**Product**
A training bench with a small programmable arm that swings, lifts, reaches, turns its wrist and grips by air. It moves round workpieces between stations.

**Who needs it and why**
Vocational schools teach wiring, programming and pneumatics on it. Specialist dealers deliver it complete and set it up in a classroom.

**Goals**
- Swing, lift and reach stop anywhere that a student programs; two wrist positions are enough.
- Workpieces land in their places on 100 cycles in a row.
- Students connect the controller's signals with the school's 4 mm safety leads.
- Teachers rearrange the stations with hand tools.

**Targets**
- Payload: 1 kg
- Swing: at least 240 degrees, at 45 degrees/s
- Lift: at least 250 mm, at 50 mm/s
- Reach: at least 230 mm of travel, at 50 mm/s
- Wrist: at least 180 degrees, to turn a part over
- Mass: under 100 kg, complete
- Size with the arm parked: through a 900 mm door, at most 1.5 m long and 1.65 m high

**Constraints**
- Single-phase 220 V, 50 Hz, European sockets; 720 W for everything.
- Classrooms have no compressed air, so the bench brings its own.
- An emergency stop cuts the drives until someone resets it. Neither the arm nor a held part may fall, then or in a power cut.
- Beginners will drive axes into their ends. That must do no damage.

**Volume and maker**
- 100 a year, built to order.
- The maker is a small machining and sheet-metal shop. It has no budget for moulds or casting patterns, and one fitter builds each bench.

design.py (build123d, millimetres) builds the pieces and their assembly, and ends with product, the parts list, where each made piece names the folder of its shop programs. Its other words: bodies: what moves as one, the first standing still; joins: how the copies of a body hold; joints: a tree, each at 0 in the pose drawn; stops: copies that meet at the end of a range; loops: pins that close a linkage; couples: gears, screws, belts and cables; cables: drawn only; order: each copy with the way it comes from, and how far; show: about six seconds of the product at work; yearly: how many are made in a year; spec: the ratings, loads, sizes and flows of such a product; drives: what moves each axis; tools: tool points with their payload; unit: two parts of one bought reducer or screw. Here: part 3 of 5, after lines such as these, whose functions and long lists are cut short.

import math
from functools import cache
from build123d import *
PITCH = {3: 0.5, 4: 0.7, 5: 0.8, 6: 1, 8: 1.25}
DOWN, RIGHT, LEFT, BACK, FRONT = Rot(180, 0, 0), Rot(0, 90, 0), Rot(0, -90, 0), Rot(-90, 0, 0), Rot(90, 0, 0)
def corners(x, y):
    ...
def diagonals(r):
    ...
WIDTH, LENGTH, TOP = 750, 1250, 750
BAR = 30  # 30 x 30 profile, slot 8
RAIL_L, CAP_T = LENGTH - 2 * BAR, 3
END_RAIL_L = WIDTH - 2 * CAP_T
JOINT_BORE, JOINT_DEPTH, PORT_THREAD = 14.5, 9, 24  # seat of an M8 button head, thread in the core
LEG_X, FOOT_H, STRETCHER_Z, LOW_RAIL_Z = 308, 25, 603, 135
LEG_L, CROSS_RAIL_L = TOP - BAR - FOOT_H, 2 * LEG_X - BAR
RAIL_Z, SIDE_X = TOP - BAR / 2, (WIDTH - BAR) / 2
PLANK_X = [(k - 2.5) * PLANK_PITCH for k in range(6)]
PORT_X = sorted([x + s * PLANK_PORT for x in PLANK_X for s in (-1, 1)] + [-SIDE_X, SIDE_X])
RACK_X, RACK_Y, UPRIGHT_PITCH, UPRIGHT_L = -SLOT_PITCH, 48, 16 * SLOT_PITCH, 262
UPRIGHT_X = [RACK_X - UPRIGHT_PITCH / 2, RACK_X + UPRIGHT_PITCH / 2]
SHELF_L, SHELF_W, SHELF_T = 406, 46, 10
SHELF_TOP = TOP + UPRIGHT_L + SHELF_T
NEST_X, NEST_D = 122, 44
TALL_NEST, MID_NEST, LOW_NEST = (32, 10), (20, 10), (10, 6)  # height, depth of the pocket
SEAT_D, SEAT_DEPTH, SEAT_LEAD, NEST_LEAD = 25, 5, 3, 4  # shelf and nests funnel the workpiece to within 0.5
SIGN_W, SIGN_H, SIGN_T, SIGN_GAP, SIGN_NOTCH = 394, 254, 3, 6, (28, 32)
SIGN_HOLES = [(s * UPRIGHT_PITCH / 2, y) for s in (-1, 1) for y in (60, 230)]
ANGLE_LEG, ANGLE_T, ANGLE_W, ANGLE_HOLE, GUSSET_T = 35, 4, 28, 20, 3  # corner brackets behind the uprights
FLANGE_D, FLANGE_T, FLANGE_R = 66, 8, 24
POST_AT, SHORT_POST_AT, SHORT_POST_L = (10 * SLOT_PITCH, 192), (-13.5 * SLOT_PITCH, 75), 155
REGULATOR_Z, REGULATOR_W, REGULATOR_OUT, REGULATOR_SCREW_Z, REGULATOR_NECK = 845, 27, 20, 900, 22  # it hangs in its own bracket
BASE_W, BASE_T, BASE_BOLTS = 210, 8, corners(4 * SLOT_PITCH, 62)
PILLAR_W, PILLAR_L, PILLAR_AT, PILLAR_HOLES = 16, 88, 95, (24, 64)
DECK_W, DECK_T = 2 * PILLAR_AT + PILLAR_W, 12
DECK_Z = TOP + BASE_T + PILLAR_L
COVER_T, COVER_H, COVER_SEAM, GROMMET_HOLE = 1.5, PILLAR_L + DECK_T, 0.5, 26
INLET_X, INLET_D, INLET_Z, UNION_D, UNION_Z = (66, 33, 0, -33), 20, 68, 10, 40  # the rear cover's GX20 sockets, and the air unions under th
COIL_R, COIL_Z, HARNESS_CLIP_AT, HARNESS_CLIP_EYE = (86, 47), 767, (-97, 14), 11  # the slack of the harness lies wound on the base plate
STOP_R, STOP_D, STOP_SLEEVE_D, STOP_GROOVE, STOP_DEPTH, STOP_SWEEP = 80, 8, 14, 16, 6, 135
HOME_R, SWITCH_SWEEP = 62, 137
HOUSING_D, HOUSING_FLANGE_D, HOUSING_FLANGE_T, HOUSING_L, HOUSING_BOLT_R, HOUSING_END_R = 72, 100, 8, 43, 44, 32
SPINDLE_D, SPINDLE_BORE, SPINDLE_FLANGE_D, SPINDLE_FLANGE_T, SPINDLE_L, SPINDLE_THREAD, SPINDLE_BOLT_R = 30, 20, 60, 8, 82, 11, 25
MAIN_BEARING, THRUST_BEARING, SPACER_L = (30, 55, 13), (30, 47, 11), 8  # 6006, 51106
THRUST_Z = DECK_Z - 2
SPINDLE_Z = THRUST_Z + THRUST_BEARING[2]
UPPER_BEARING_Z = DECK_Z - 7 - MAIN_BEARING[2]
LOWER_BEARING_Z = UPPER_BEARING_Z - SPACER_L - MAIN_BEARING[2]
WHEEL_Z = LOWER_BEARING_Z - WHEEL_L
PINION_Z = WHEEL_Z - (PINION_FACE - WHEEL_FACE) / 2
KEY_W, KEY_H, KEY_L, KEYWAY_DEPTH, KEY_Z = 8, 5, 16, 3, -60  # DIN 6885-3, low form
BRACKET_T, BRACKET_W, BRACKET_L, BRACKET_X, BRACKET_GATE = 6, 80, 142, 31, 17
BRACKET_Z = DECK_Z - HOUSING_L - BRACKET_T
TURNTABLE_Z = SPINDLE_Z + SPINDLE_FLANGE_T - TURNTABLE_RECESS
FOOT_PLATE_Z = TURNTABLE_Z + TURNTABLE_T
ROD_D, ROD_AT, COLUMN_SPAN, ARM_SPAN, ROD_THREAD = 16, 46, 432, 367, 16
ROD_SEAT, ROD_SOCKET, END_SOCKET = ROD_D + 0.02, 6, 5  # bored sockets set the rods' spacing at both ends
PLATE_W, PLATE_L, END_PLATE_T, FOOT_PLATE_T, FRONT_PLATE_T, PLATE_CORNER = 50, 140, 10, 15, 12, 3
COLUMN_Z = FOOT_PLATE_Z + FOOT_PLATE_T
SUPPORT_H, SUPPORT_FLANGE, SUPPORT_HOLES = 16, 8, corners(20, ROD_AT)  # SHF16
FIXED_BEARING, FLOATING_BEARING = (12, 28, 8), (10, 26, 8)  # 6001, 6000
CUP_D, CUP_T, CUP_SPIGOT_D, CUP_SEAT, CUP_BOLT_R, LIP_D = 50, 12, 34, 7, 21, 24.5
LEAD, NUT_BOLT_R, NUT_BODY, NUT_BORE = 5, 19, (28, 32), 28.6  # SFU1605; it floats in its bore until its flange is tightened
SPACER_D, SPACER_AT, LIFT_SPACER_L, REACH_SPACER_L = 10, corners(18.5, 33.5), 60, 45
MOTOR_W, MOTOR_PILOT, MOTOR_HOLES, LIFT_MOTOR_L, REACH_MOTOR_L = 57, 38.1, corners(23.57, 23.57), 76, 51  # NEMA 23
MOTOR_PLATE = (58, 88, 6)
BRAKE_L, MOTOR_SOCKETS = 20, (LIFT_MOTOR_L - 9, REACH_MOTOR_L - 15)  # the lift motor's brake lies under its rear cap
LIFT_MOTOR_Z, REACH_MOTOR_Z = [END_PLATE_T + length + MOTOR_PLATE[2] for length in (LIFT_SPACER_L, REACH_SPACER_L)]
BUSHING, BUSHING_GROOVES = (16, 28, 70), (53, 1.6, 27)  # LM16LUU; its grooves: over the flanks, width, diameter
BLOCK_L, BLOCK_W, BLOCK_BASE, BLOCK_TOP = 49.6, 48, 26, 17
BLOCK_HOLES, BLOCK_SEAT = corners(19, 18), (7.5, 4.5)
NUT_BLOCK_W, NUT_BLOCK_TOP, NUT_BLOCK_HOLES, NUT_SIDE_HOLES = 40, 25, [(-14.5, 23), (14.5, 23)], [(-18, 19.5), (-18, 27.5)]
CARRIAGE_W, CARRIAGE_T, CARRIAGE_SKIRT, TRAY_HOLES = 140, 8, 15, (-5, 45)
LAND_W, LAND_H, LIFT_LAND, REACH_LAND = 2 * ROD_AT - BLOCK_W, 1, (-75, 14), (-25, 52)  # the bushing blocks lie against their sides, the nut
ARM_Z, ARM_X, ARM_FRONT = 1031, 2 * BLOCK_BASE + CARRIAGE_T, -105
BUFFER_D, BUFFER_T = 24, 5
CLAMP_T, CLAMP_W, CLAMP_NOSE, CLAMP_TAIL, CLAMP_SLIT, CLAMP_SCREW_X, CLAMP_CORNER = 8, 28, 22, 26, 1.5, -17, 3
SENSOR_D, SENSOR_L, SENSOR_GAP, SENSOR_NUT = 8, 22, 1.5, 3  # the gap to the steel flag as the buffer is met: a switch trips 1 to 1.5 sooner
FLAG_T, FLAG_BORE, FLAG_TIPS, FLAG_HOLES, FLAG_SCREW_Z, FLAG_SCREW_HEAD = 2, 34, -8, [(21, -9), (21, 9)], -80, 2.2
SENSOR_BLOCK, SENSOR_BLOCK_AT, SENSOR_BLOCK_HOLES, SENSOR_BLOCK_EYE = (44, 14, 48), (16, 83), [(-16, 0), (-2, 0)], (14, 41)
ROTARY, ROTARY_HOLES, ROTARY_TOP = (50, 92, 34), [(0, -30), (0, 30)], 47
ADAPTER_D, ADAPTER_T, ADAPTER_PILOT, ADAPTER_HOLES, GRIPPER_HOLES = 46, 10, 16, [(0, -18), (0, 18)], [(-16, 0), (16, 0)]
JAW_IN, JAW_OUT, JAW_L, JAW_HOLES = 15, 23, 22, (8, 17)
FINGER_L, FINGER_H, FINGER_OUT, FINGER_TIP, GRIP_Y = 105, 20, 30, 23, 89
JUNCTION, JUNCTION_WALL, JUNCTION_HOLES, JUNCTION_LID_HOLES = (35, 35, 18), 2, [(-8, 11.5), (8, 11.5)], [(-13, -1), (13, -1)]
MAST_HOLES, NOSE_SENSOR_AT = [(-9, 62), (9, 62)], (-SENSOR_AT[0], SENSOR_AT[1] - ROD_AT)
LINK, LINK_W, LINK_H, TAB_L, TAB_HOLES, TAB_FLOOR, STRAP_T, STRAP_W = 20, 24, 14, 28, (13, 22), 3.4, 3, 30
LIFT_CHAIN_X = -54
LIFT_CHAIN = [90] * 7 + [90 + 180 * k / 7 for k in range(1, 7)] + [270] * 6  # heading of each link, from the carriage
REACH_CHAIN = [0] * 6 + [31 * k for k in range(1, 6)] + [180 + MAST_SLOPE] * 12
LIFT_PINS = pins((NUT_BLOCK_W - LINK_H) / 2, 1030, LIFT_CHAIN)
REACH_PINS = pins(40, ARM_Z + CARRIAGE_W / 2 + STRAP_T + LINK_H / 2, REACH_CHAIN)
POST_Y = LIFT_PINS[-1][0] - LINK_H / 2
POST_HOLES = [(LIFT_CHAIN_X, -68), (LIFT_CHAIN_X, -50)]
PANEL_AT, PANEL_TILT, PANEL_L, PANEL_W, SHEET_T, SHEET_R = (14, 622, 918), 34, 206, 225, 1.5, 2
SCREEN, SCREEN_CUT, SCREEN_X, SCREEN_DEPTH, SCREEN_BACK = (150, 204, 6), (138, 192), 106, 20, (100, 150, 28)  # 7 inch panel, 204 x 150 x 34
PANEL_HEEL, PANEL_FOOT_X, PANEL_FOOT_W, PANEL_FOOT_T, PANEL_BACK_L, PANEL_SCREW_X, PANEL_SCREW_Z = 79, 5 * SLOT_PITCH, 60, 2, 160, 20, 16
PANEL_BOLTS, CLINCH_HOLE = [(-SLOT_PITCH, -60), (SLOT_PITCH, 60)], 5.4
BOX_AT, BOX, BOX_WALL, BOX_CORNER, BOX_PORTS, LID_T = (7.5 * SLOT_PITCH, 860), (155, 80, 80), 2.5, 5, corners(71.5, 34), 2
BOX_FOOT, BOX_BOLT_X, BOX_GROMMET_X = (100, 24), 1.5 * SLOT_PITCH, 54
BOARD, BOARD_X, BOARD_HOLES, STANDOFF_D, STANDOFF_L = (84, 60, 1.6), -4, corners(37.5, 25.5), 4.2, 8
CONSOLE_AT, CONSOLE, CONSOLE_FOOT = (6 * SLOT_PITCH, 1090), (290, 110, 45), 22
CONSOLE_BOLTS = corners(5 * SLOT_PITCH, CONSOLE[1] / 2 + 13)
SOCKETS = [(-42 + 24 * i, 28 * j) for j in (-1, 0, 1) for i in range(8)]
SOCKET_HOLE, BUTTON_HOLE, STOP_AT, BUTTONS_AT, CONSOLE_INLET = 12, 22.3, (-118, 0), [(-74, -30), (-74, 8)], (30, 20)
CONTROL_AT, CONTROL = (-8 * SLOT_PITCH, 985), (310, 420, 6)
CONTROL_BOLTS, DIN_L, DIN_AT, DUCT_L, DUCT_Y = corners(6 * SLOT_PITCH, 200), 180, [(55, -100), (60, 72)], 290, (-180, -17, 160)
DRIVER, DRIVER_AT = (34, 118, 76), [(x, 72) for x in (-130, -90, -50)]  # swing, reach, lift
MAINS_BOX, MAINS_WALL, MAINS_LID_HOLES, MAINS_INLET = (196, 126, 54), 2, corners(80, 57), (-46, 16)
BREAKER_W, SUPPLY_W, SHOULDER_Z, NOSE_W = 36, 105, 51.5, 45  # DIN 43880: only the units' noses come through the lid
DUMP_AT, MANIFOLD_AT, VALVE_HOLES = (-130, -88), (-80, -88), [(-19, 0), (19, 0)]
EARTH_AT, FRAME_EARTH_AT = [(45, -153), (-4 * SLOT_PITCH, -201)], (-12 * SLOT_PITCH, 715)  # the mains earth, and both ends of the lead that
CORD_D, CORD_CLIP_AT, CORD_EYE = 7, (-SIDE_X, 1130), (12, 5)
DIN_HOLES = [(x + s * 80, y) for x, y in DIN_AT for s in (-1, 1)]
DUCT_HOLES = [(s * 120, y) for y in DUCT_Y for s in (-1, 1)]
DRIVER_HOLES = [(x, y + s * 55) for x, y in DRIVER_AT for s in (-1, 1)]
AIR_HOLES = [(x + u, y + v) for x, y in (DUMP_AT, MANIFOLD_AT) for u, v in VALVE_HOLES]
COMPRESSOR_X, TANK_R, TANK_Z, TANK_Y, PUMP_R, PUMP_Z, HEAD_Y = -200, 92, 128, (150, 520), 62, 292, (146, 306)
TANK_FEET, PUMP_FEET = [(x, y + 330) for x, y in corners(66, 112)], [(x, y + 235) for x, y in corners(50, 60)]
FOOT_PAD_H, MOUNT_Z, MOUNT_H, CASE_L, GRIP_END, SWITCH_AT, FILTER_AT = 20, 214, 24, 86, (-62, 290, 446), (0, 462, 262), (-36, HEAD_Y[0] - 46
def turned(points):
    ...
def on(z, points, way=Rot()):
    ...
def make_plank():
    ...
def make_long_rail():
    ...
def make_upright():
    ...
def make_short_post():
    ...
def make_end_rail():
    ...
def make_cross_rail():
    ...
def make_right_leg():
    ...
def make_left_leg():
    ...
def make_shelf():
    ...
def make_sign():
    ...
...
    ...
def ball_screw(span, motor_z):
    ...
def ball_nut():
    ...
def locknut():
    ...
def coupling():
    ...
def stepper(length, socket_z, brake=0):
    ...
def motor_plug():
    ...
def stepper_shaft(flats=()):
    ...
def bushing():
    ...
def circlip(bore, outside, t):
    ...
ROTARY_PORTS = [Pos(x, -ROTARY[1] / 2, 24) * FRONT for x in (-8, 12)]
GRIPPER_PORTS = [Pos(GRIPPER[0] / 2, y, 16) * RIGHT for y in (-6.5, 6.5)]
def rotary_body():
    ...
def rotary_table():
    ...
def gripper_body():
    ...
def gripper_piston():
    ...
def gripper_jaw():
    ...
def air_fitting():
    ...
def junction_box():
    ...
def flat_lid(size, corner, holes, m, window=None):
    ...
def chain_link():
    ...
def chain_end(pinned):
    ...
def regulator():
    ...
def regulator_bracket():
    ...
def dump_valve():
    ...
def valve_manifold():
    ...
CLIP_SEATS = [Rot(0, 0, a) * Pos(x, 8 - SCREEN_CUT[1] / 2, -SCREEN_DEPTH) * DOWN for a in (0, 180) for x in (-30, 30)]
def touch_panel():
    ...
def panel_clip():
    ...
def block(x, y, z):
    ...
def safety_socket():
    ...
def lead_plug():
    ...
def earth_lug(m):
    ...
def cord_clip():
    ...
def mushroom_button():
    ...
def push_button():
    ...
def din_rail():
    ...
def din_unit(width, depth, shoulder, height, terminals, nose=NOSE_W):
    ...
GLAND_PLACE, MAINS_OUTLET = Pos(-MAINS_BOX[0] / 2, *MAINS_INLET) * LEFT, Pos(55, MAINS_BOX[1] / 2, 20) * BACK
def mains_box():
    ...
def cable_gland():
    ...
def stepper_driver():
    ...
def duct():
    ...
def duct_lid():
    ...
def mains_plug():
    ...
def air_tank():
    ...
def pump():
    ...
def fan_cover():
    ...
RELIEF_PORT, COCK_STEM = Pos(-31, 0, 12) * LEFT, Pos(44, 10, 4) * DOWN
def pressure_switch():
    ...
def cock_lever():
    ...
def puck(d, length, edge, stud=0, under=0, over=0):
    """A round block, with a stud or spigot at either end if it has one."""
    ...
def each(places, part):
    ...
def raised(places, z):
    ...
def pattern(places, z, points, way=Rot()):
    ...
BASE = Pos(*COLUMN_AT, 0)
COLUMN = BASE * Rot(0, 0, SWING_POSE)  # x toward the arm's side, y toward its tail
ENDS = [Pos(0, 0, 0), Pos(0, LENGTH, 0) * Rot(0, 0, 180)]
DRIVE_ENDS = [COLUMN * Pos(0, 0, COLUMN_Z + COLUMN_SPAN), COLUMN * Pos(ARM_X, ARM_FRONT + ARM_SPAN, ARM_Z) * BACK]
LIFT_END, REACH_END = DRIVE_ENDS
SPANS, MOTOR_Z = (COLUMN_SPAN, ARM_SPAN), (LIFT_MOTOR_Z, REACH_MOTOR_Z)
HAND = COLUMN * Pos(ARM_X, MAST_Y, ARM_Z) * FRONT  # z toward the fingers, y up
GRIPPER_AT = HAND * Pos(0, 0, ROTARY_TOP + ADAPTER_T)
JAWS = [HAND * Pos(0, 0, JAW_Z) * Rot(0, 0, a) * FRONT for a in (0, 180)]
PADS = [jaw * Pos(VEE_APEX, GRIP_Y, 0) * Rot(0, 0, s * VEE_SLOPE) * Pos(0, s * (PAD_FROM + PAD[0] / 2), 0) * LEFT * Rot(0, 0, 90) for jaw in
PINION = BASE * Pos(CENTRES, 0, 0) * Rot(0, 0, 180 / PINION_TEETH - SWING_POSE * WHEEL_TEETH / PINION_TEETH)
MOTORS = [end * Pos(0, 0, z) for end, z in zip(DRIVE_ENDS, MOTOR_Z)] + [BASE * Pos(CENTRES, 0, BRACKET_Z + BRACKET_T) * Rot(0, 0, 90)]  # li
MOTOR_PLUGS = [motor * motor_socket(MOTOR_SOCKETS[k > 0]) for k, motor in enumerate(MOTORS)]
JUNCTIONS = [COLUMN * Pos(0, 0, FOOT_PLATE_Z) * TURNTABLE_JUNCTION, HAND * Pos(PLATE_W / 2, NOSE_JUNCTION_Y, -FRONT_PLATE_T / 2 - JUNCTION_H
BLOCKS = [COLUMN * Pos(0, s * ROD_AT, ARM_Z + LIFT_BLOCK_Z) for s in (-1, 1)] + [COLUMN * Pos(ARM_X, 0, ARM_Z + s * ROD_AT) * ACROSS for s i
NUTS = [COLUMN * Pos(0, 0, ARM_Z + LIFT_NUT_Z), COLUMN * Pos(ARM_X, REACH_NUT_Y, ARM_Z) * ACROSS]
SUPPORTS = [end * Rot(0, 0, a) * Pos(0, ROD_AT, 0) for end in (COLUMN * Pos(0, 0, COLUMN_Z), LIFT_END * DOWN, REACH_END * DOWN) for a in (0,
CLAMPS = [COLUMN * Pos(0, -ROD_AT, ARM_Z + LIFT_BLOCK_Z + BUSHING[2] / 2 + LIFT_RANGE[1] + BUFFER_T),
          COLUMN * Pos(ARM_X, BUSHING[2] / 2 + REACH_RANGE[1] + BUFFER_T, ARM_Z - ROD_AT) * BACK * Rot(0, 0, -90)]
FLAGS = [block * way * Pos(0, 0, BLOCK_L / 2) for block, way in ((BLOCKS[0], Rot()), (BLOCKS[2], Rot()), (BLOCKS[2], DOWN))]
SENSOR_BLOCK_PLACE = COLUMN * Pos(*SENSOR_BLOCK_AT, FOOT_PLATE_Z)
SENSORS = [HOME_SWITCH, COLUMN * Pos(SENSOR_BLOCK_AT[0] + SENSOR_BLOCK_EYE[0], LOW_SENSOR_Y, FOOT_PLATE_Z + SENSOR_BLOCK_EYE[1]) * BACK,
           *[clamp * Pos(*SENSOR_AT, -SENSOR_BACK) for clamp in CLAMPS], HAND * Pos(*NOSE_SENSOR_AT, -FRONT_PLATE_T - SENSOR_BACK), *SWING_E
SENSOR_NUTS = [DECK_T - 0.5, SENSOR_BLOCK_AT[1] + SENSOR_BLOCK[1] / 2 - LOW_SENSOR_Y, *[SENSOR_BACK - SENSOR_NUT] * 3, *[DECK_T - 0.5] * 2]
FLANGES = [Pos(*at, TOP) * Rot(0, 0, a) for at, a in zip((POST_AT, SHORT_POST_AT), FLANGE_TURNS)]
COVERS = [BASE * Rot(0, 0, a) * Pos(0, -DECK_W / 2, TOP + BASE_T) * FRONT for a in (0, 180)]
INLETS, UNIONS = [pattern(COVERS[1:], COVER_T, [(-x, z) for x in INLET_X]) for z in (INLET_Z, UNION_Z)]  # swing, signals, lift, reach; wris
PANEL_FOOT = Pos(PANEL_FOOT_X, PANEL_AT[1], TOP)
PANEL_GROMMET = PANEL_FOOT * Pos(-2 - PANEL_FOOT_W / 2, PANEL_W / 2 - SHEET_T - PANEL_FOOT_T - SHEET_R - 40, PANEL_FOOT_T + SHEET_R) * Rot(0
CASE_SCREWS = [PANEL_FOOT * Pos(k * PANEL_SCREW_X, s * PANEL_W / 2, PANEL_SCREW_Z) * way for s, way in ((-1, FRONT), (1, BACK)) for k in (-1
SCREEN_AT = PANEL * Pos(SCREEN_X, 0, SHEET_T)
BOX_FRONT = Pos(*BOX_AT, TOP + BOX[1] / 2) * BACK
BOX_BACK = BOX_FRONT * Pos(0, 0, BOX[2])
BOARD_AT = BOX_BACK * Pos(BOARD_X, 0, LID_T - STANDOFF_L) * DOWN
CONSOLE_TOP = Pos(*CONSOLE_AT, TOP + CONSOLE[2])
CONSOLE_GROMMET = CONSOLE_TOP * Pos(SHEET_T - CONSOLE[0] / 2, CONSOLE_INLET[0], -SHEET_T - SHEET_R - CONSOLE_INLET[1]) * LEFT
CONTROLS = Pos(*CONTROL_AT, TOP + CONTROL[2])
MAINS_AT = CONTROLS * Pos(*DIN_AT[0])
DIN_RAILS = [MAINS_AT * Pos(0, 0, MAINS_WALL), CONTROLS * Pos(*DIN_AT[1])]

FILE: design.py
BREAKER_AT, SUPPLY_AT, TERMINALS_AT, RELAY_AT, PLC_AT = [DIN_RAILS[row] * Pos(x, 0, 0) for x, row in ((-SUPPLY_W / 2, 0), (BREAKER_W / 2, 0), (-67, 1), (-32.5, 1), (34.5, 1))]
DUMP_VALVE, MANIFOLD = pattern([CONTROLS], 0, [DUMP_AT, MANIFOLD_AT])
EARTHS = [place * Rot(0, 0, a) for place, a in zip(pattern([CONTROLS], 0, EARTH_AT), (-90, 0))]
REGULATOR_AT = Pos(SHORT_POST_AT[0] - BAR / 2 - REGULATOR_OUT, SHORT_POST_AT[1], REGULATOR_Z)
COMPRESSOR = Pos(COMPRESSOR_X, 0, 0)
PLUG_AT, COMPRESSOR_PLUG_AT = Pos(-360, 1140, 18) * BACK, Pos(-230, 1140, 18) * FRONT
RACK_BACK = RACK_Y + BAR / 2


def chain_places(x, points, headings):
    return [COLUMN * Pos(x, y, z) * Rot(0, 0, 90) * Rot(0, -a, 0) for (y, z), a in zip(points, headings)]


LINKS = chain_places(LIFT_CHAIN_X, LIFT_PINS, LIFT_CHAIN) + chain_places(ARM_X, REACH_PINS, REACH_CHAIN)
CHAIN_STARTS = chain_places(LIFT_CHAIN_X, LIFT_PINS, [90]) + chain_places(ARM_X, REACH_PINS, [0])
CHAIN_ENDS = chain_places(LIFT_CHAIN_X, LIFT_PINS[-1:], [270]) + chain_places(ARM_X, REACH_PINS[-1:], REACH_CHAIN[-1:])


def upright_spot(place):
    return Pos(place.position)


# Each screw that goes into a slot: where it meets the profile's face, with y along the slot.
BASE_SPOTS = [BASE * p for p in on(TOP, BASE_BOLTS)]
FLANGE_SPOTS = [upright_spot(f * Pos(s * FLANGE_R, 0, 0)) for f in FLANGES for s in (-1, 1)]
ANGLE_SPOTS = [Pos(x, RACK_BACK + ANGLE_HOLE, TOP) for x in UPRIGHT_X]
CONTROL_SPOTS = [Pos(*CONTROL_AT, 0) * p for p in on(TOP, CONTROL_BOLTS)]
PANEL_SPOTS = [PANEL_FOOT * p for p in on(0, PANEL_BOLTS)]
BOX_SPOTS = [Pos(BOX_AT[0] + s * BOX_BOLT_X, BOX_AT[1] + BOX[2] + LID_T + SHEET_R + 14, TOP) for s in (-1, 1)]
CONSOLE_SPOTS = [Pos(*CONSOLE_AT, 0) * p for p in on(TOP, CONSOLE_BOLTS)]
EARTH_SPOT, CORD_SPOT = Pos(*FRAME_EARTH_AT, TOP) * Rot(0, 0, 180), Pos(*CORD_CLIP_AT, TOP)
TABLE_SPOTS = BASE_SPOTS + FLANGE_SPOTS + ANGLE_SPOTS + CONTROL_SPOTS + PANEL_SPOTS + BOX_SPOTS + CONSOLE_SPOTS + [EARTH_SPOT, CORD_SPOT]
UPRIGHT_SPOTS = [Pos(x, RACK_BACK, TOP + ANGLE_HOLE) * BACK for x in UPRIGHT_X]
SIGN_SPOTS = [Pos(RACK_X + x, RACK_BACK, TOP + SIGN_GAP + z) * BACK for x, z in SIGN_HOLES]
REGULATOR_SPOT = REGULATOR_AT * Pos(REGULATOR_OUT, 0, REGULATOR_SCREW_Z - REGULATOR_Z) * LEFT * Rot(0, 0, 90)


if __name__ == "__main__":
    frame_screw = button_screw(8, 40)
    sunk = BAR / 2 - JOINT_DEPTH
    assembly = Compound(children=[
        # bench
        *each([Pos(x, LENGTH - BAR, RAIL_Z) * FRONT for x in PLANK_X], make_plank()),  # Plank
        *each([end * Pos(-END_RAIL_L / 2, BAR / 2, RAIL_Z) * RIGHT for end in ENDS], make_end_rail()),  # End rail
        *each([Pos(x, BAR, z) * BACK for x, z in ((-SIDE_X, RAIL_Z), (SIDE_X, RAIL_Z), (-LEG_X, STRETCHER_Z), (LEG_X, STRETCHER_Z), (0, LOW_RAIL_Z))], make_long_rail()),  # Long rail
        *each([end * Pos(-CROSS_RAIL_L / 2, BAR / 2, LOW_RAIL_Z) * RIGHT for end in ENDS], make_cross_rail()),  # Cross rail
        *each(pattern(ENDS, FOOT_H, [(LEG_X, BAR / 2)]), make_right_leg()),  # Right leg
        *each(pattern(ENDS, FOOT_H, [(-LEG_X, BAR / 2)]), make_left_leg()),  # Left leg
        *each(pattern(ENDS, 0, [(LEG_X, BAR / 2), (-LEG_X, BAR / 2)]), levelling_foot()),  # Levelling foot
        *each(pattern(ENDS, FOOT_H - 6.8, [(LEG_X, BAR / 2), (-LEG_X, BAR / 2)]), hex_nut(8, 13, 6.8)),  # Foot nut
        *each(pattern(ENDS, RAIL_Z, [(x, JOINT_DEPTH) for x in PORT_X], FRONT), frame_screw),  # Plank screw
        *each(pattern(ENDS, TOP - JOINT_DEPTH, [(LEG_X, BAR / 2), (-LEG_X, BAR / 2)]), frame_screw),  # Leg screw
        *each([end * Pos(x, JOINT_DEPTH, z) * FRONT for end in ENDS for x, z in ((LEG_X, STRETCHER_Z), (-LEG_X, STRETCHER_Z), (0, LOW_RAIL_Z))], frame_screw),  # Rail screw
        *each([end * Pos(s * (LEG_X + sunk), BAR / 2, LOW_RAIL_Z) * way for end in ENDS for s, way in ((1, RIGHT), (-1, LEFT))], frame_screw),  # Cross rail screw
        *each([end * Pos(s * END_RAIL_L / 2, BAR / 2, RAIL_Z) * way for end in ENDS for s, way in ((1, RIGHT), (-1, LEFT))], end_cap()),  # End cap
        *each([end * Pos(0, 0, RAIL_Z) * FRONT for end in ENDS], edge_trim()),  # Edge trim
        *each(TABLE_SPOTS + UPRIGHT_SPOTS + SIGN_SPOTS + [REGULATOR_SPOT], slot_nut()),  # Slot nut
        # rack and posts
        *each([Pos(x, RACK_Y, TOP) for x in UPRIGHT_X] + [Pos(*POST_AT, TOP + FLANGE_T)], make_upright()),  # Upright
        Pos(*SHORT_POST_AT, TOP + FLANGE_T) * make_short_post(),  # Short post-1
        Pos(*SHORT_POST_AT, TOP + FLANGE_T + SHORT_POST_L) * end_cap(screwed=True),  # Post cap-1
        Pos(*SHORT_POST_AT, TOP + FLANGE_T + SHORT_POST_L + CAP_T) * cap_screw(8, 20),  # Post cap screw-1
        *each(FLANGES, make_post_flange()),  # Post flange
        *each([f * DOWN for f in FLANGES] + [Pos(x, RACK_Y, SHELF_TOP) for x in UPRIGHT_X], flat_screw(8, 25)),  # Post screw
        *each(raised(FLANGE_SPOTS, FLANGE_T), cap_screw(6, 16)),  # Flange screw
        *each([Pos(x, RACK_BACK, TOP) * Rot(0, 0, 90) * FRONT for x in UPRIGHT_X], corner_bracket()),  # Rack bracket
        *each(raised(ANGLE_SPOTS + UPRIGHT_SPOTS, ANGLE_T), button_screw(6, 12)),  # Angle screw
        Pos(RACK_X, RACK_Y, SHELF_TOP - SHELF_T) * make_shelf(),  # Shelf-1
        Pos(RACK_X, RACK_BACK + SIGN_T, TOP + SIGN_GAP) * FRONT * make_sign(),  # Sign-1
        *each(raised(SIGN_SPOTS, SIGN_T), ring(6.4, 18, 1.6)),  # Sign washer
        *each(raised(SIGN_SPOTS, SIGN_T + 1.6), button_screw(6, 12)),  # Sign screw
        Pos(*POST_AT, TOP + FLANGE_T + UPRIGHT_L) * make_tall_nest(),  # Tall nest-1
        Pos(*POST_AT, TOP + FLANGE_T + UPRIGHT_L + TALL_NEST[0] - TALL_NEST[1]) * flat_screw(8, 40),  # Tall nest screw-1
        Pos(RACK_X - NEST_X, RACK_Y, SHELF_TOP) * make_mid_nest(),  # Mid nest-1
        Pos(RACK_X - NEST_X, RACK_Y, SHELF_TOP + MID_NEST[0] - MID_NEST[1]) * flat_screw(5, 20),  # Mid nest screw-1
        Pos(RACK_X + NEST_X, RACK_Y, SHELF_TOP) * make_low_nest(),  # Low nest-1
        Pos(RACK_X + NEST_X, RACK_Y, SHELF_TOP + LOW_NEST[0] - LOW_NEST[1]) * flat_screw(5, 12),  # Low nest screw-1
        Pos(RACK_X, RACK_Y, SHELF_TOP - SEAT_DEPTH) * make_workpiece(),  # Workpiece-1
        REGULATOR_AT * regulator(),  # Filter regulator-1
        REGULATOR_AT * regulator_bracket(),  # Regulator bracket-1
        REGULATOR_AT * Pos(0, 0, 18) * ring(REGULATOR_NECK, 28, 5),  # Regulator nut-1
        REGULATOR_SPOT * Pos(0, 0, 2) * button_screw(6, 10),  # Regulator screw-1
        # swing base
        BASE * Pos(0, 0, TOP) * make_base_plate(),  # Base plate-1
        *each(raised(BASE_SPOTS, BASE_T), cap_screw(6, 16)),  # Base screw
        *each(pattern([BASE], TOP + BASE_T, corners(PILLAR_AT, PILLAR_AT)), make_pillar()),  # Pillar
        *each(pattern([BASE], TOP, corners(PILLAR_AT, PILLAR_AT), DOWN) + pattern([BASE], DECK_Z + DECK_T, corners(PILLAR_AT, PILLAR_AT)), flat_screw(6, 20)),  # Pillar screw
        BASE * Pos(0, 0, DECK_Z) * make_deck(),  # Deck-1
        COVERS[0] * make_front_cover(),  # Front cover-1
        COVERS[1] * make_rear_cover(),  # Rear cover-1
        *each(pattern(COVERS, COVER_T, [(x, y) for x in (-PILLAR_AT, PILLAR_AT) for y in PILLAR_HOLES]), button_screw(4, 10)),  # Cover screw
        *each(INLETS, panel_socket()),  # Panel socket
        *each(INLETS, hex_nut(INLET_D, 23, 3)),  # Socket nut
        *each(INLETS, cable_plug()),  # Cable plug
        *each(UNIONS, air_union()),  # Air union
        *each(UNIONS, hex_nut(UNION_D, 16, 5)),  # Union nut
        BASE * Pos(*HARNESS_CLIP_AT, TOP + BASE_T) * harness_clip(),  # Harness clip-1
        BASE * Pos(*HARNESS_CLIP_AT, TOP + BASE_T + 1) * button_screw(4, 8),  # Harness clip screw-1
        BASE * Pos(0, 0, DECK_Z) * make_spindle_housing(),  # Spindle housing-1
        *each(pattern([BASE], DECK_Z + DECK_T, diagonals(HOUSING_BOLT_R)), flat_screw(5, 20)),  # Housing screw
        COLUMN * Pos(0, 0, SPINDLE_Z) * make_spindle(),  # Spindle-1
        BASE * Pos(0, 0, THRUST_Z) * turned(ring_profile(32, THRUST_BEARING[1], 3.5)),  # Thrust bearing seat-1
        BASE * Pos(0, 0, THRUST_Z + 3.5) * turned(ring_profile(*THRUST_BEARING[:2], THRUST_BEARING[2] - 3.5)),  # Thrust bearing race-1
        *each([BASE * Pos(0, 0, z) for z in (UPPER_BEARING_Z, LOWER_BEARING_Z)], inner_ring(*MAIN_BEARING)),  # Swing bearing inner ring
        *each([BASE * Pos(0, 0, z) for z in (UPPER_BEARING_Z, LOWER_BEARING_Z)], outer_ring(*MAIN_BEARING)),  # Swing bearing outer ring
        BASE * Pos(0, 0, UPPER_BEARING_Z - SPACER_L) * make_inner_spacer(),  # Inner spacer-1
        BASE * Pos(0, 0, UPPER_BEARING_Z - SPACER_L) * make_outer_spacer(),  # Outer spacer-1
        BASE * Pos(0, 0, BRACKET_Z) * make_motor_bracket(),  # Motor bracket-1
        *each(pattern([BASE], BRACKET_Z, diagonals(HOUSING_END_R), DOWN), flat_screw(4, 16)),  # Bracket screw
        MOTORS[2] * stepper(REACH_MOTOR_L, MOTOR_SOCKETS[1]),  # Swing motor-1
        PINION * Pos(0, 0, BRACKET_Z + BRACKET_T) * stepper_shaft(flats=(0, 90)),  # Swing motor shaft-1
        PINION * Pos(0, 0, PINION_Z) * make_swing_pinion(),  # Swing pinion-1
        *each([PINION * Pos(0, 0, PINION_Z) * p for p in PINION_SCREWS], set_screw(4, 4)),  # Pinion set screw
        COLUMN * Pos(SPINDLE_D / 2 - KEYWAY_DEPTH, 0, SPINDLE_Z + KEY_Z) * shaft_key(),  # Key-1
        COLUMN * Pos(0, 0, WHEEL_Z) * make_swing_wheel(),  # Swing wheel-1
        COLUMN * Pos(0, 0, WHEEL_Z) * DOWN * shaft_nut(),  # Spindle nut-1
        *each(SENSORS[:1], proximity_switch()),  # Home switch
        COLUMN * Pos(0, 0, TURNTABLE_Z) * make_turntable(),  # Turntable-1
        *each(pattern([COLUMN], FOOT_PLATE_Z, diagonals(SPINDLE_BOLT_R)), flat_screw(5, 16)),  # Turntable screw
        COLUMN * Pos(-STOP_R, 0, FOOT_PLATE_Z - 20) * puck(STOP_D, 20, 0.8),  # Stop pin-1
        COLUMN * Pos(-STOP_R, 0, TURNTABLE_Z) * DOWN * ring(STOP_D - 0.5, STOP_SLEEVE_D, 8),  # Stop sleeve-1
        COLUMN * Pos(0, -HOME_R, TURNTABLE_Z) * DOWN * button_screw(4, 10),  # Home flag screw-1
        # column and both drive ends
        COLUMN * Pos(0, 0, FOOT_PLATE_Z) * make_foot_plate(),  # Foot plate-1
        *each(SUPPORTS, rod_support()),  # Rod support
        *each([s * Pos(-9, 12, 12) * LEFT for s in SUPPORTS], cap_screw(4, 16)),  # Support clamp screw
        *each(pattern(SUPPORTS[:2], SUPPORT_FLANGE, [(-20, 0), (20, 0)]), cap_screw(5, 35)),  # Foot screw
        *each(pattern(SUPPORTS[2:], SUPPORT_FLANGE, [(-20, 0), (20, 0)]), cap_screw(5, 16)),  # Support screw
        *each(pattern([COLUMN], COLUMN_Z - ROD_SOCKET, ROD_PLACES), make_column_rod()),  # Column rod
        *each(pattern([HAND], ROD_SOCKET - FRONT_PLATE_T, ROD_PLACES, DOWN), make_arm_rod()),  # Arm rod
        *each(DRIVE_ENDS, make_end_plate()),  # End plate
        *each(DRIVE_ENDS, make_bearing_cup()),  # Bearing cup
        *each(pattern(DRIVE_ENDS, END_PLATE_T, diagonals(CUP_BOLT_R)), cap_screw(4, 20)),  # Cup screw
        *each([end * Pos(0, 0, CUP_FLOOR + k * FIXED_BEARING[2]) for end in DRIVE_ENDS for k in (0, 1)], inner_ring(*FIXED_BEARING)),  # Fixed bearing inner ring
        *each([end * Pos(0, 0, CUP_FLOOR + k * FIXED_BEARING[2]) for end in DRIVE_ENDS for k in (0, 1)], outer_ring(*FIXED_BEARING)),  # Fixed bearing outer ring
        *each([end * Pos(0, 0, -span) * DOWN for end, span in zip(DRIVE_ENDS, SPANS)], inner_ring(*FLOATING_BEARING)),  # Floating bearing inner ring
        *each([end * Pos(0, 0, -span) * DOWN for end, span in zip(DRIVE_ENDS, SPANS)], outer_ring(*FLOATING_BEARING)),  # Floating bearing outer ring

        *each([end * Pos(0, 0, -span - FLOATING_BEARING[2]) * DOWN for end, span in zip(DRIVE_ENDS, SPANS)], circlip(9.6, 13.5, 1)),  # Screw circlip
        LIFT_END * ball_screw(COLUMN_SPAN, LIFT_MOTOR_Z),  # Lift ball screw-1
        REACH_END * ball_screw(ARM_SPAN, REACH_MOTOR_Z),  # Reach ball screw-1
        *each(raised(DRIVE_ENDS, CUP_SEAT), locknut()),  # Locknut
        *each([end * Pos(0, 0, z - 37) for end, z in zip(DRIVE_ENDS, MOTOR_Z)], coupling()),  # Coupling
        *each(pattern([LIFT_END], END_PLATE_T, SPACER_AT), make_lift_spacer()),  # Lift spacer
        *each(pattern([REACH_END], END_PLATE_T, SPACER_AT), make_reach_spacer()),  # Reach spacer
        *each([end * Pos(0, 0, z - MOTOR_PLATE[2]) for end, z in zip(DRIVE_ENDS, MOTOR_Z)], make_motor_plate()),  # Motor plate
        *each(pattern(DRIVE_ENDS, 0, SPACER_AT, DOWN), cap_screw(4, 16)),  # Spacer screw
        *each(pattern(MOTORS[:2], 0, SPACER_AT), cap_screw(4, 12)),  # Motor plate screw
        MOTORS[0] * stepper(LIFT_MOTOR_L, MOTOR_SOCKETS[0], BRAKE_L),  # Lift motor-1
        MOTORS[0] * stepper_shaft(),  # Lift motor shaft-1
        MOTORS[1] * stepper(REACH_MOTOR_L, MOTOR_SOCKETS[1]),  # Reach motor-1
        MOTORS[1] * stepper_shaft(),  # Reach motor shaft-1
        *each(pattern(MOTORS, 5, MOTOR_HOLES), cap_screw(4, 12)),  # Motor screw
        *each(MOTOR_PLUGS, motor_plug()),  # Motor plug
        *each(CLAMPS, make_rod_clamp()),  # Rod clamp
        *each([c * Pos(CLAMP_SCREW_X, -CLAMP_W / 2, CLAMP_T / 2) * FRONT for c in CLAMPS], cap_screw(4, 25)),  # Clamp screw
        *each([COLUMN * Pos(0, -ROD_AT, COLUMN_Z + SUPPORT_H), CLAMPS[0] * DOWN, HAND * Pos(0, -ROD_AT, -FRONT_PLATE_T) * DOWN, CLAMPS[1] * DOWN], ring(ROD_D - 0.5, BUFFER_D, BUFFER_T)),  # Buffer
        SENSOR_BLOCK_PLACE * make_sensor_block(),  # Sensor block-1
        *each(pattern([SENSOR_BLOCK_PLACE], SENSOR_BLOCK[2], SENSOR_BLOCK_HOLES), cap_screw(4, 55)),  # Sensor block screw
        *each(SENSORS[1:], proximity_switch()),  # Limit switch
        *each([s * Pos(0, 0, z) for s, z in zip(SENSORS, SENSOR_NUTS)], hex_nut(SENSOR_D, 13, SENSOR_NUT)),  # Switch nut
        # carriage
        COLUMN * Pos(BLOCK_BASE, 0, ARM_Z) * Rot(0, 0, 90) * FRONT * make_carriage_plate(),  # Carriage plate-1
        *each(BLOCKS, make_bushing_block()),  # Bushing block
        *each(BLOCKS, bushing()),  # Linear bushing
        *each([b * way * Pos(0, 0, BUSHING_GROOVES[0] / 2 - BUSHING_GROOVES[1]) for b in BLOCKS for way in (Rot(), DOWN)], circlip(BUSHING_GROOVES[2], 33, 1.5)),  # Bushing circlip
        *each([b * Pos(BLOCK_SEAT[1] - BLOCK_TOP, y, z) * LEFT for b in BLOCKS for y, z in BLOCK_HOLES], cap_screw(4, 45)),  # Block screw
        *each(FLAGS, make_switch_flag()),  # Switch flag
        *each(pattern(FLAGS, FLAG_T, FLAG_HOLES), button_screw(3, 8)),  # Flag screw
        COLUMN * Pos(TRAY_X, CARRIAGE_W / 2, ARM_Z + FLAG_SCREW_Z) * BACK * button_screw(4, 8),  # Lift flag screw-1
        *each(NUTS, make_nut_block()),  # Nut block
        *each([n * Pos(BLOCK_BASE + CARRIAGE_T + land, y, z) * RIGHT for n, land in zip(NUTS, (LAND_H, 0)) for y, z in NUT_BLOCK_HOLES], flat_screw(5, 20)),  # Nut block screw
        NUTS[0] * ball_nut(),  # Lift ball nut-1
        NUTS[1] * ball_nut(),  # Reach ball nut-1
        *each(pattern(NUTS, -10, diagonals(NUT_BOLT_R), DOWN), cap_screw(5, 20)),  # Ball nut screw
        # hand
        HAND * make_front_plate(),  # Front plate-1
        *each(pattern([HAND], 0, ROD_PLACES), flat_screw(6, 20)),  # Rod screw
        HAND * rotary_body(),  # Wrist actuator-1
        HAND * rotary_table(),  # Wrist table-1
        *each(pattern([HAND], ROTARY[2] - 6.5, ROTARY_HOLES), cap_screw(6, 35)),  # Wrist screw
        HAND * Pos(0, 0, ROTARY_TOP) * make_gripper_adapter(),  # Gripper adapter-1
        *each(pattern([GRIPPER_AT], 0, ADAPTER_HOLES), cap_screw(4, 16)),  # Adapter screw
        GRIPPER_AT * gripper_body(),  # Gripper body-1
        *each(pattern([HAND], ROTARY_TOP, GRIPPER_HOLES, DOWN), flat_screw(5, 20)),  # Gripper screw
        JAWS[0] * gripper_jaw(),  # Near jaw-1
        JAWS[1] * gripper_jaw(),  # Far jaw-1
        GRIPPER_AT * gripper_piston(),  # Gripper piston-1
        *each(JAWS, make_finger()),  # Finger
        *each(PADS, make_finger_pad()),  # Finger pad
        *each([j * Pos(FINGER_OUT, y, 0) * RIGHT for j in JAWS for y in JAW_HOLES], button_screw(4, 12)),  # Finger screw
        *each([HAND * p for p in ROTARY_PORTS] + [GRIPPER_AT * p for p in GRIPPER_PORTS], air_fitting()),  # Air fitting
        *each(JUNCTIONS, junction_box()),  # Junction box
        *each(pattern(JUNCTIONS, JUNCTION_WALL, JUNCTION_HOLES), button_screw(4, 8)),  # Junction screw
        *each(raised(JUNCTIONS, JUNCTION[2]), flat_lid(JUNCTION, 2, JUNCTION_LID_HOLES, 3)),  # Junction lid
        *each(pattern(JUNCTIONS, JUNCTION[2] + LID_T, JUNCTION_LID_HOLES), button_screw(3, 8)),  # Junction lid screw
        # cable chains
        *each(LINKS, chain_link()),  # Chain link
        *each(CHAIN_STARTS, chain_end(True)),  # Chain start
        *each(CHAIN_ENDS, chain_end(False)),  # Chain end
        *each(pattern(CHAIN_STARTS, TAB_FLOOR - LINK_H / 2, [(-x, 0) for x in TAB_HOLES]) + pattern(CHAIN_ENDS, TAB_FLOOR - LINK_H / 2, [(x, 0) for x in TAB_HOLES]), button_screw(3, 6)),  # Chain screw
        NUTS[0] * Pos(0, NUT_BLOCK_W / 2 + STRAP_T, 0) * FRONT * make_chain_plate(),  # Chain plate-1
        COLUMN * Pos(0, 0, ARM_Z + CARRIAGE_W / 2) * make_chain_tray(),  # Chain tray-1
        COLUMN * Pos(LIFT_CHAIN_X, POST_Y, POST_Z) * BACK * make_chain_post(),  # Chain post-1
        COLUMN * Pos(ARM_X, MAST_Y, MAST_Z) * Rot(0, 0, 180) * FRONT * make_chain_mast(),  # Chain mast-1
        *each([NUTS[0] * Pos(x, NUT_BLOCK_W / 2 + STRAP_T, z) * BACK for x, z in NUT_SIDE_HOLES] + pattern([COLUMN], ARM_Z + CARRIAGE_W / 2 + STRAP_T, [(TRAY_X, y) for y in TRAY_HOLES])
              + pattern([COLUMN], POST_Z, POST_HOLES) + pattern([HAND], STRAP_T, MAST_HOLES), button_screw(4, 12)),  # Strap screw
        # touch panel, interface box, console
        PANEL_FOOT * make_panel_foot(),  # Panel foot-1
        PANEL * make_panel_case(),  # Panel case-1
        *each(pattern(CASE_SCREWS, -SHEET_T - PANEL_FOOT_T, [(0, 0)], DOWN), clinch_nut()),  # Case nut
        *each(CASE_SCREWS, button_screw(4, 8)),  # Case screw
        SCREEN_AT * touch_panel(),  # Touch panel-1
        SCREEN_AT * Pos(-4, 0, SCREEN[2] - 2) * block(96, 158, 1),  # Touch screen-1
        *each([SCREEN_AT * p for p in CLIP_SEATS], panel_clip()),  # Panel clip
        *each(raised([SCREEN_AT * p for p in CLIP_SEATS], 2), button_screw(4, 10)),  # Clip screw
        *each([PANEL_GROMMET, BOX_BACK * Pos(BOX_GROMMET_X, 0, 0)], grommet(LID_T)),  # Thick grommet
        BOX_FRONT * make_box_shell(),  # Box shell-1
        BOX_FRONT * DOWN * make_box_front(),  # Box front-1
        BOX_BACK * make_box_back(),  # Box back-1
        *each(pattern([BOX_FRONT * DOWN, BOX_BACK], LID_T, BOX_PORTS), button_screw(4, 10)),  # Box screw
        *each(pattern([BOX_BACK], LID_T, STANDOFFS, DOWN), ring(3, STANDOFF_D, STANDOFF_L)),  # Standoff
        BOARD_AT * make_interface_board(),  # Interface board-1
        *each(pattern([BOARD_AT], BOARD[2], BOARD_HOLES), button_screw(3, 6)),  # Board screw
        CONSOLE_TOP * Pos(0, 0, -SHEET_T) * make_console(),  # Console-1
        CONSOLE_GROMMET * grommet(SHEET_T),  # Thin grommet-1
        *each(pattern([CONSOLE_TOP], 0, SOCKETS), safety_socket()),  # Safety socket
        *each(pattern([CONSOLE_TOP], 2.5, SOCKETS), lead_plug()),  # Lead plug
        CONSOLE_TOP * Pos(*STOP_AT) * mushroom_button(),  # Emergency stop button-1
        *each(pattern([CONSOLE_TOP], 0, BUTTONS_AT), push_button()),  # Push button
        *each(pattern([CONSOLE_TOP], -SHEET_T, [STOP_AT, *BUTTONS_AT], DOWN), ring(22, 29, 6)),  # Button nut
        *each(raised(PANEL_SPOTS + BOX_SPOTS, LID_T) + raised(CONSOLE_SPOTS, SHEET_T), button_screw(6, 10)),  # Sheet foot screw
        # control plate
        CONTROLS * Pos(0, 0, -CONTROL[2]) * make_control_plate(),  # Control plate-1
        *each(raised(CONTROL_SPOTS, CONTROL[2]), button_screw(6, 14)),  # Control plate screw
        *each(DIN_RAILS, din_rail()),  # DIN rail
        *each(pattern([CONTROLS], 0, [(0, y) for y in DUCT_Y]), duct()),  # Duct
        *each(pattern([CONTROLS], 26.5, [(0, y) for y in DUCT_Y]), duct_lid()),  # Duct lid
        *each(pattern([CONTROLS], 0, DRIVER_AT), stepper_driver()),  # Stepper driver
        *each(pattern([CONTROLS], 0, EARTH_AT), ring(4.3, 8, 0.5)),  # Toothed lock washer
        *each(raised(EARTHS, 0.5), earth_lug(4)),  # Earth lug
        *each(pattern([CONTROLS], 2, EARTH_AT), ring(4.3, 9, 0.8)),  # Earth washer
        *each(pattern([CONTROLS], 2.8, EARTH_AT), button_screw(4, 8)),  # Earth screw
        EARTH_SPOT * ring(6.4, 11, 0.7),  # Frame toothed washer-1
        EARTH_SPOT * Pos(0, 0, 0.7) * earth_lug(6),  # Frame earth lug-1
        EARTH_SPOT * Pos(0, 0, 2.2) * button_screw(6, 10),  # Frame earth screw-1
        CORD_SPOT * cord_clip(),  # Cord clip-1
        CORD_SPOT * Pos(0, 0, 2) * button_screw(6, 10),  # Cord clip screw-1
        *each(pattern([CONTROLS], 1, DIN_HOLES[2:]) + pattern([CONTROLS], 1.5, DUCT_HOLES) + pattern([CONTROLS], 2, DRIVER_HOLES + AIR_HOLES), button_screw(4, 6)),  # Gear screw
        MAINS_AT * mains_box(),  # Mains box-1
        *each(pattern([CONTROLS], MAINS_WALL + 1, DIN_HOLES[:2]), button_screw(4, 8)),  # Mains rail screw
        MAINS_AT * Pos(0, 0, MAINS_BOX[2]) * flat_lid(MAINS_BOX, 4, MAINS_LID_HOLES, 4, (BREAKER_W + SUPPLY_W + 0.4, NOSE_W + 0.4)),  # Mains lid-1
        *each(pattern([MAINS_AT], MAINS_BOX[2] + LID_T, MAINS_LID_HOLES), button_screw(4, 10)),  # Mains lid screw
        MAINS_AT * GLAND_PLACE * cable_gland(),  # Cord gland-1
        BREAKER_AT * din_unit(BREAKER_W, 82, SHOULDER_Z, 72, 2),  # Residual current breaker-1
        SUPPLY_AT * din_unit(SUPPLY_W, 90, SHOULDER_Z, 62, 8),  # Power supply-1
        TERMINALS_AT * din_unit(45, 86, 40, 62, 8),  # Terminal row-1
        RELAY_AT * din_unit(22.5, 99, 80, 118, 4, 55),  # Safety relay-1
        PLC_AT * din_unit(110, 100, 50, 74, 14, 55),  # PLC-1
        DUMP_VALVE * dump_valve(),  # Dump valve-1
        MANIFOLD * valve_manifold(),  # Valve manifold-1
        *each([PLUG_AT, COMPRESSOR_PLUG_AT], mains_plug()),  # Mains plug
        # compressor
        COMPRESSOR * air_tank(),  # Air tank-1
        *each(pattern([COMPRESSOR], 0, TANK_FEET), puck(46, FOOT_PAD_H, 3, 6, over=10)),  # Tank foot
        *each(pattern([COMPRESSOR], MOUNT_Z, PUMP_FEET), puck(20, MOUNT_H, 2, 6, 10, 10)),  # Pump mount
        COMPRESSOR * pump(),  # Pump-1
        COMPRESSOR * Pos(0, HEAD_Y[0] + CASE_L / 2, PUMP_Z) * BACK * puck(2 * PUMP_R - 4, HEAD_Y[1] - HEAD_Y[0] - CASE_L, 1, 100.04, 4, 4),  # Pump motor-1
        *each([COMPRESSOR * Pos(0, HEAD_Y[0] - CASE_L / 2, PUMP_Z) * FRONT, COMPRESSOR * Pos(0, HEAD_Y[1] + CASE_L / 2, PUMP_Z) * BACK], fan_cover()),  # Fan cover
        COMPRESSOR * Pos(FILTER_AT) * FRONT * puck(52, 44, 6, 8, 10),  # Intake filter-1
        COMPRESSOR * Pos(GRIP_END) * FRONT * turned([(8.98, 0), (12, 0, 1), (12, 90, 3), (0, 90), (0, 86), (8.98, 86)]),  # Handle grip-1
        COMPRESSOR * Pos(SWITCH_AT) * pressure_switch(),  # Pressure switch-1
        COMPRESSOR * Pos(SWITCH_AT) * RELIEF_PORT * puck(14, 30, 2, 8, 8),  # Safety valve-1
        COMPRESSOR * Pos(SWITCH_AT) * COCK_STEM * cock_lever(),  # Cock lever-1
    ])


# ================================================================ product
def n(name, first=1, last=None):
    return [f"{name}-{k}" for k in range(first, (last or first) + 1)]


def ones(*names):
    return [f"{name}-1" for name in names]


def xyz(place, *point):
    return [round(v, 3) for v in (place * Pos(*point or (0, 0, 0))).position]


def way(place, *direction):
    return [round(v, 6) for v in (Rot(place.orientation) * Pos(*direction)).position]


def thread(d, start, end, pitch=None, male=False):
    return {"male": male, "d": d, "pitch": pitch or PITCH[d], "from": list(start), "to": list(end)}


def thread_at(place, d, depth):
    return thread(d, xyz(place), xyz(place, 0, 0, -depth))


def made(name, material, finish, **more):
    return {name: {"folder": name.lower().replace(" ", "_"), "material": material, "finish": finish, **more}}


def bought(name, what, finish=None, material=None, grams=None, **more):
    return {name: {"bought": what, **{k: v for k, v in (("finish", finish), ("material", material), ("grams", grams)) if v}, **more}}


EXTRUSION, ALLOY, SHEET_ALLOY, SHEET_STEEL = "aluminium 6063-T6", "aluminium 6061-T6", "aluminium 5052-H32", "steel DC01"
SILVER, BLACK, BLACK_ANODISED, GREY_PAINT = "aluminium", "#1b1b1d paint", "#1b1b1d anodised aluminium", "#b9bdc1 paint"
LIFT_SCREW, REACH_SCREW = [f"ball screw SFU1605 x {span + z - 11} with nut, ends machined" for span, z in zip(SPANS, MOTOR_Z)]
LIFT_MOTOR = "stepper motor NEMA 23, 57 x 76 with spring-applied holding brake 24 V 0.6 N m, 1.8 deg, 2 A, 1.2 N m"
REACH_MOTOR = "stepper motor NEMA 23, 57 x 51, 1.8 deg, 1.5 A, 0.9 N m"
SWING_MOTOR = f"{REACH_MOTOR}, shaft with two flats"
WRIST = "pneumatic rotary table actuator, 270 deg, 0.9 N m at 5 bar, with reed switch position sensors"
GRIPPER_UNIT = "wedge-type parallel gripper cylinder, bore 20, stroke 2 x 8, 42 N, with reed switch sensor"
REGULATOR_UNIT = "air filter regulator with gauge, bracket and push-in ports, 0.5 to 7 bar"
JUNCTION_UNIT, MAINS_UNIT = "junction box 35 x 35 x 20 with lid and 9 terminals", "distribution box for 8 DIN modules, with screwed lid, top IP40"
CHAIN, COMPRESSOR_UNIT = "cable drag chain 10 x 17, pitch 20, with end brackets", "oil-free air compressor 230 V 550 W, 9 l, 8 bar"
TOUCH_PANEL, DUCT_UNIT = "touch panel 7 inch 24 V 6 W, with mounting clip set", "slotted wiring duct 25 x 30 with lid"
SWITCH = dict(what="inductive proximity switch M8 x 22, flush, range 3 mm on steel, 24 V NPN", finish="#3f8f8a plastic", material="brass C360", grams=8, threads=[thread(8, (0, 0, 0), (0, 0, SENSOR_L), 1, True)])
BUTTON_THREAD = [thread(22, (0, 0, 0), (0, 0, -12), 1.5, True)]
BRIGHT_SCREWS = ("Box screw", "Flange screw", "Post screw", "Case screw")

pieces = {}
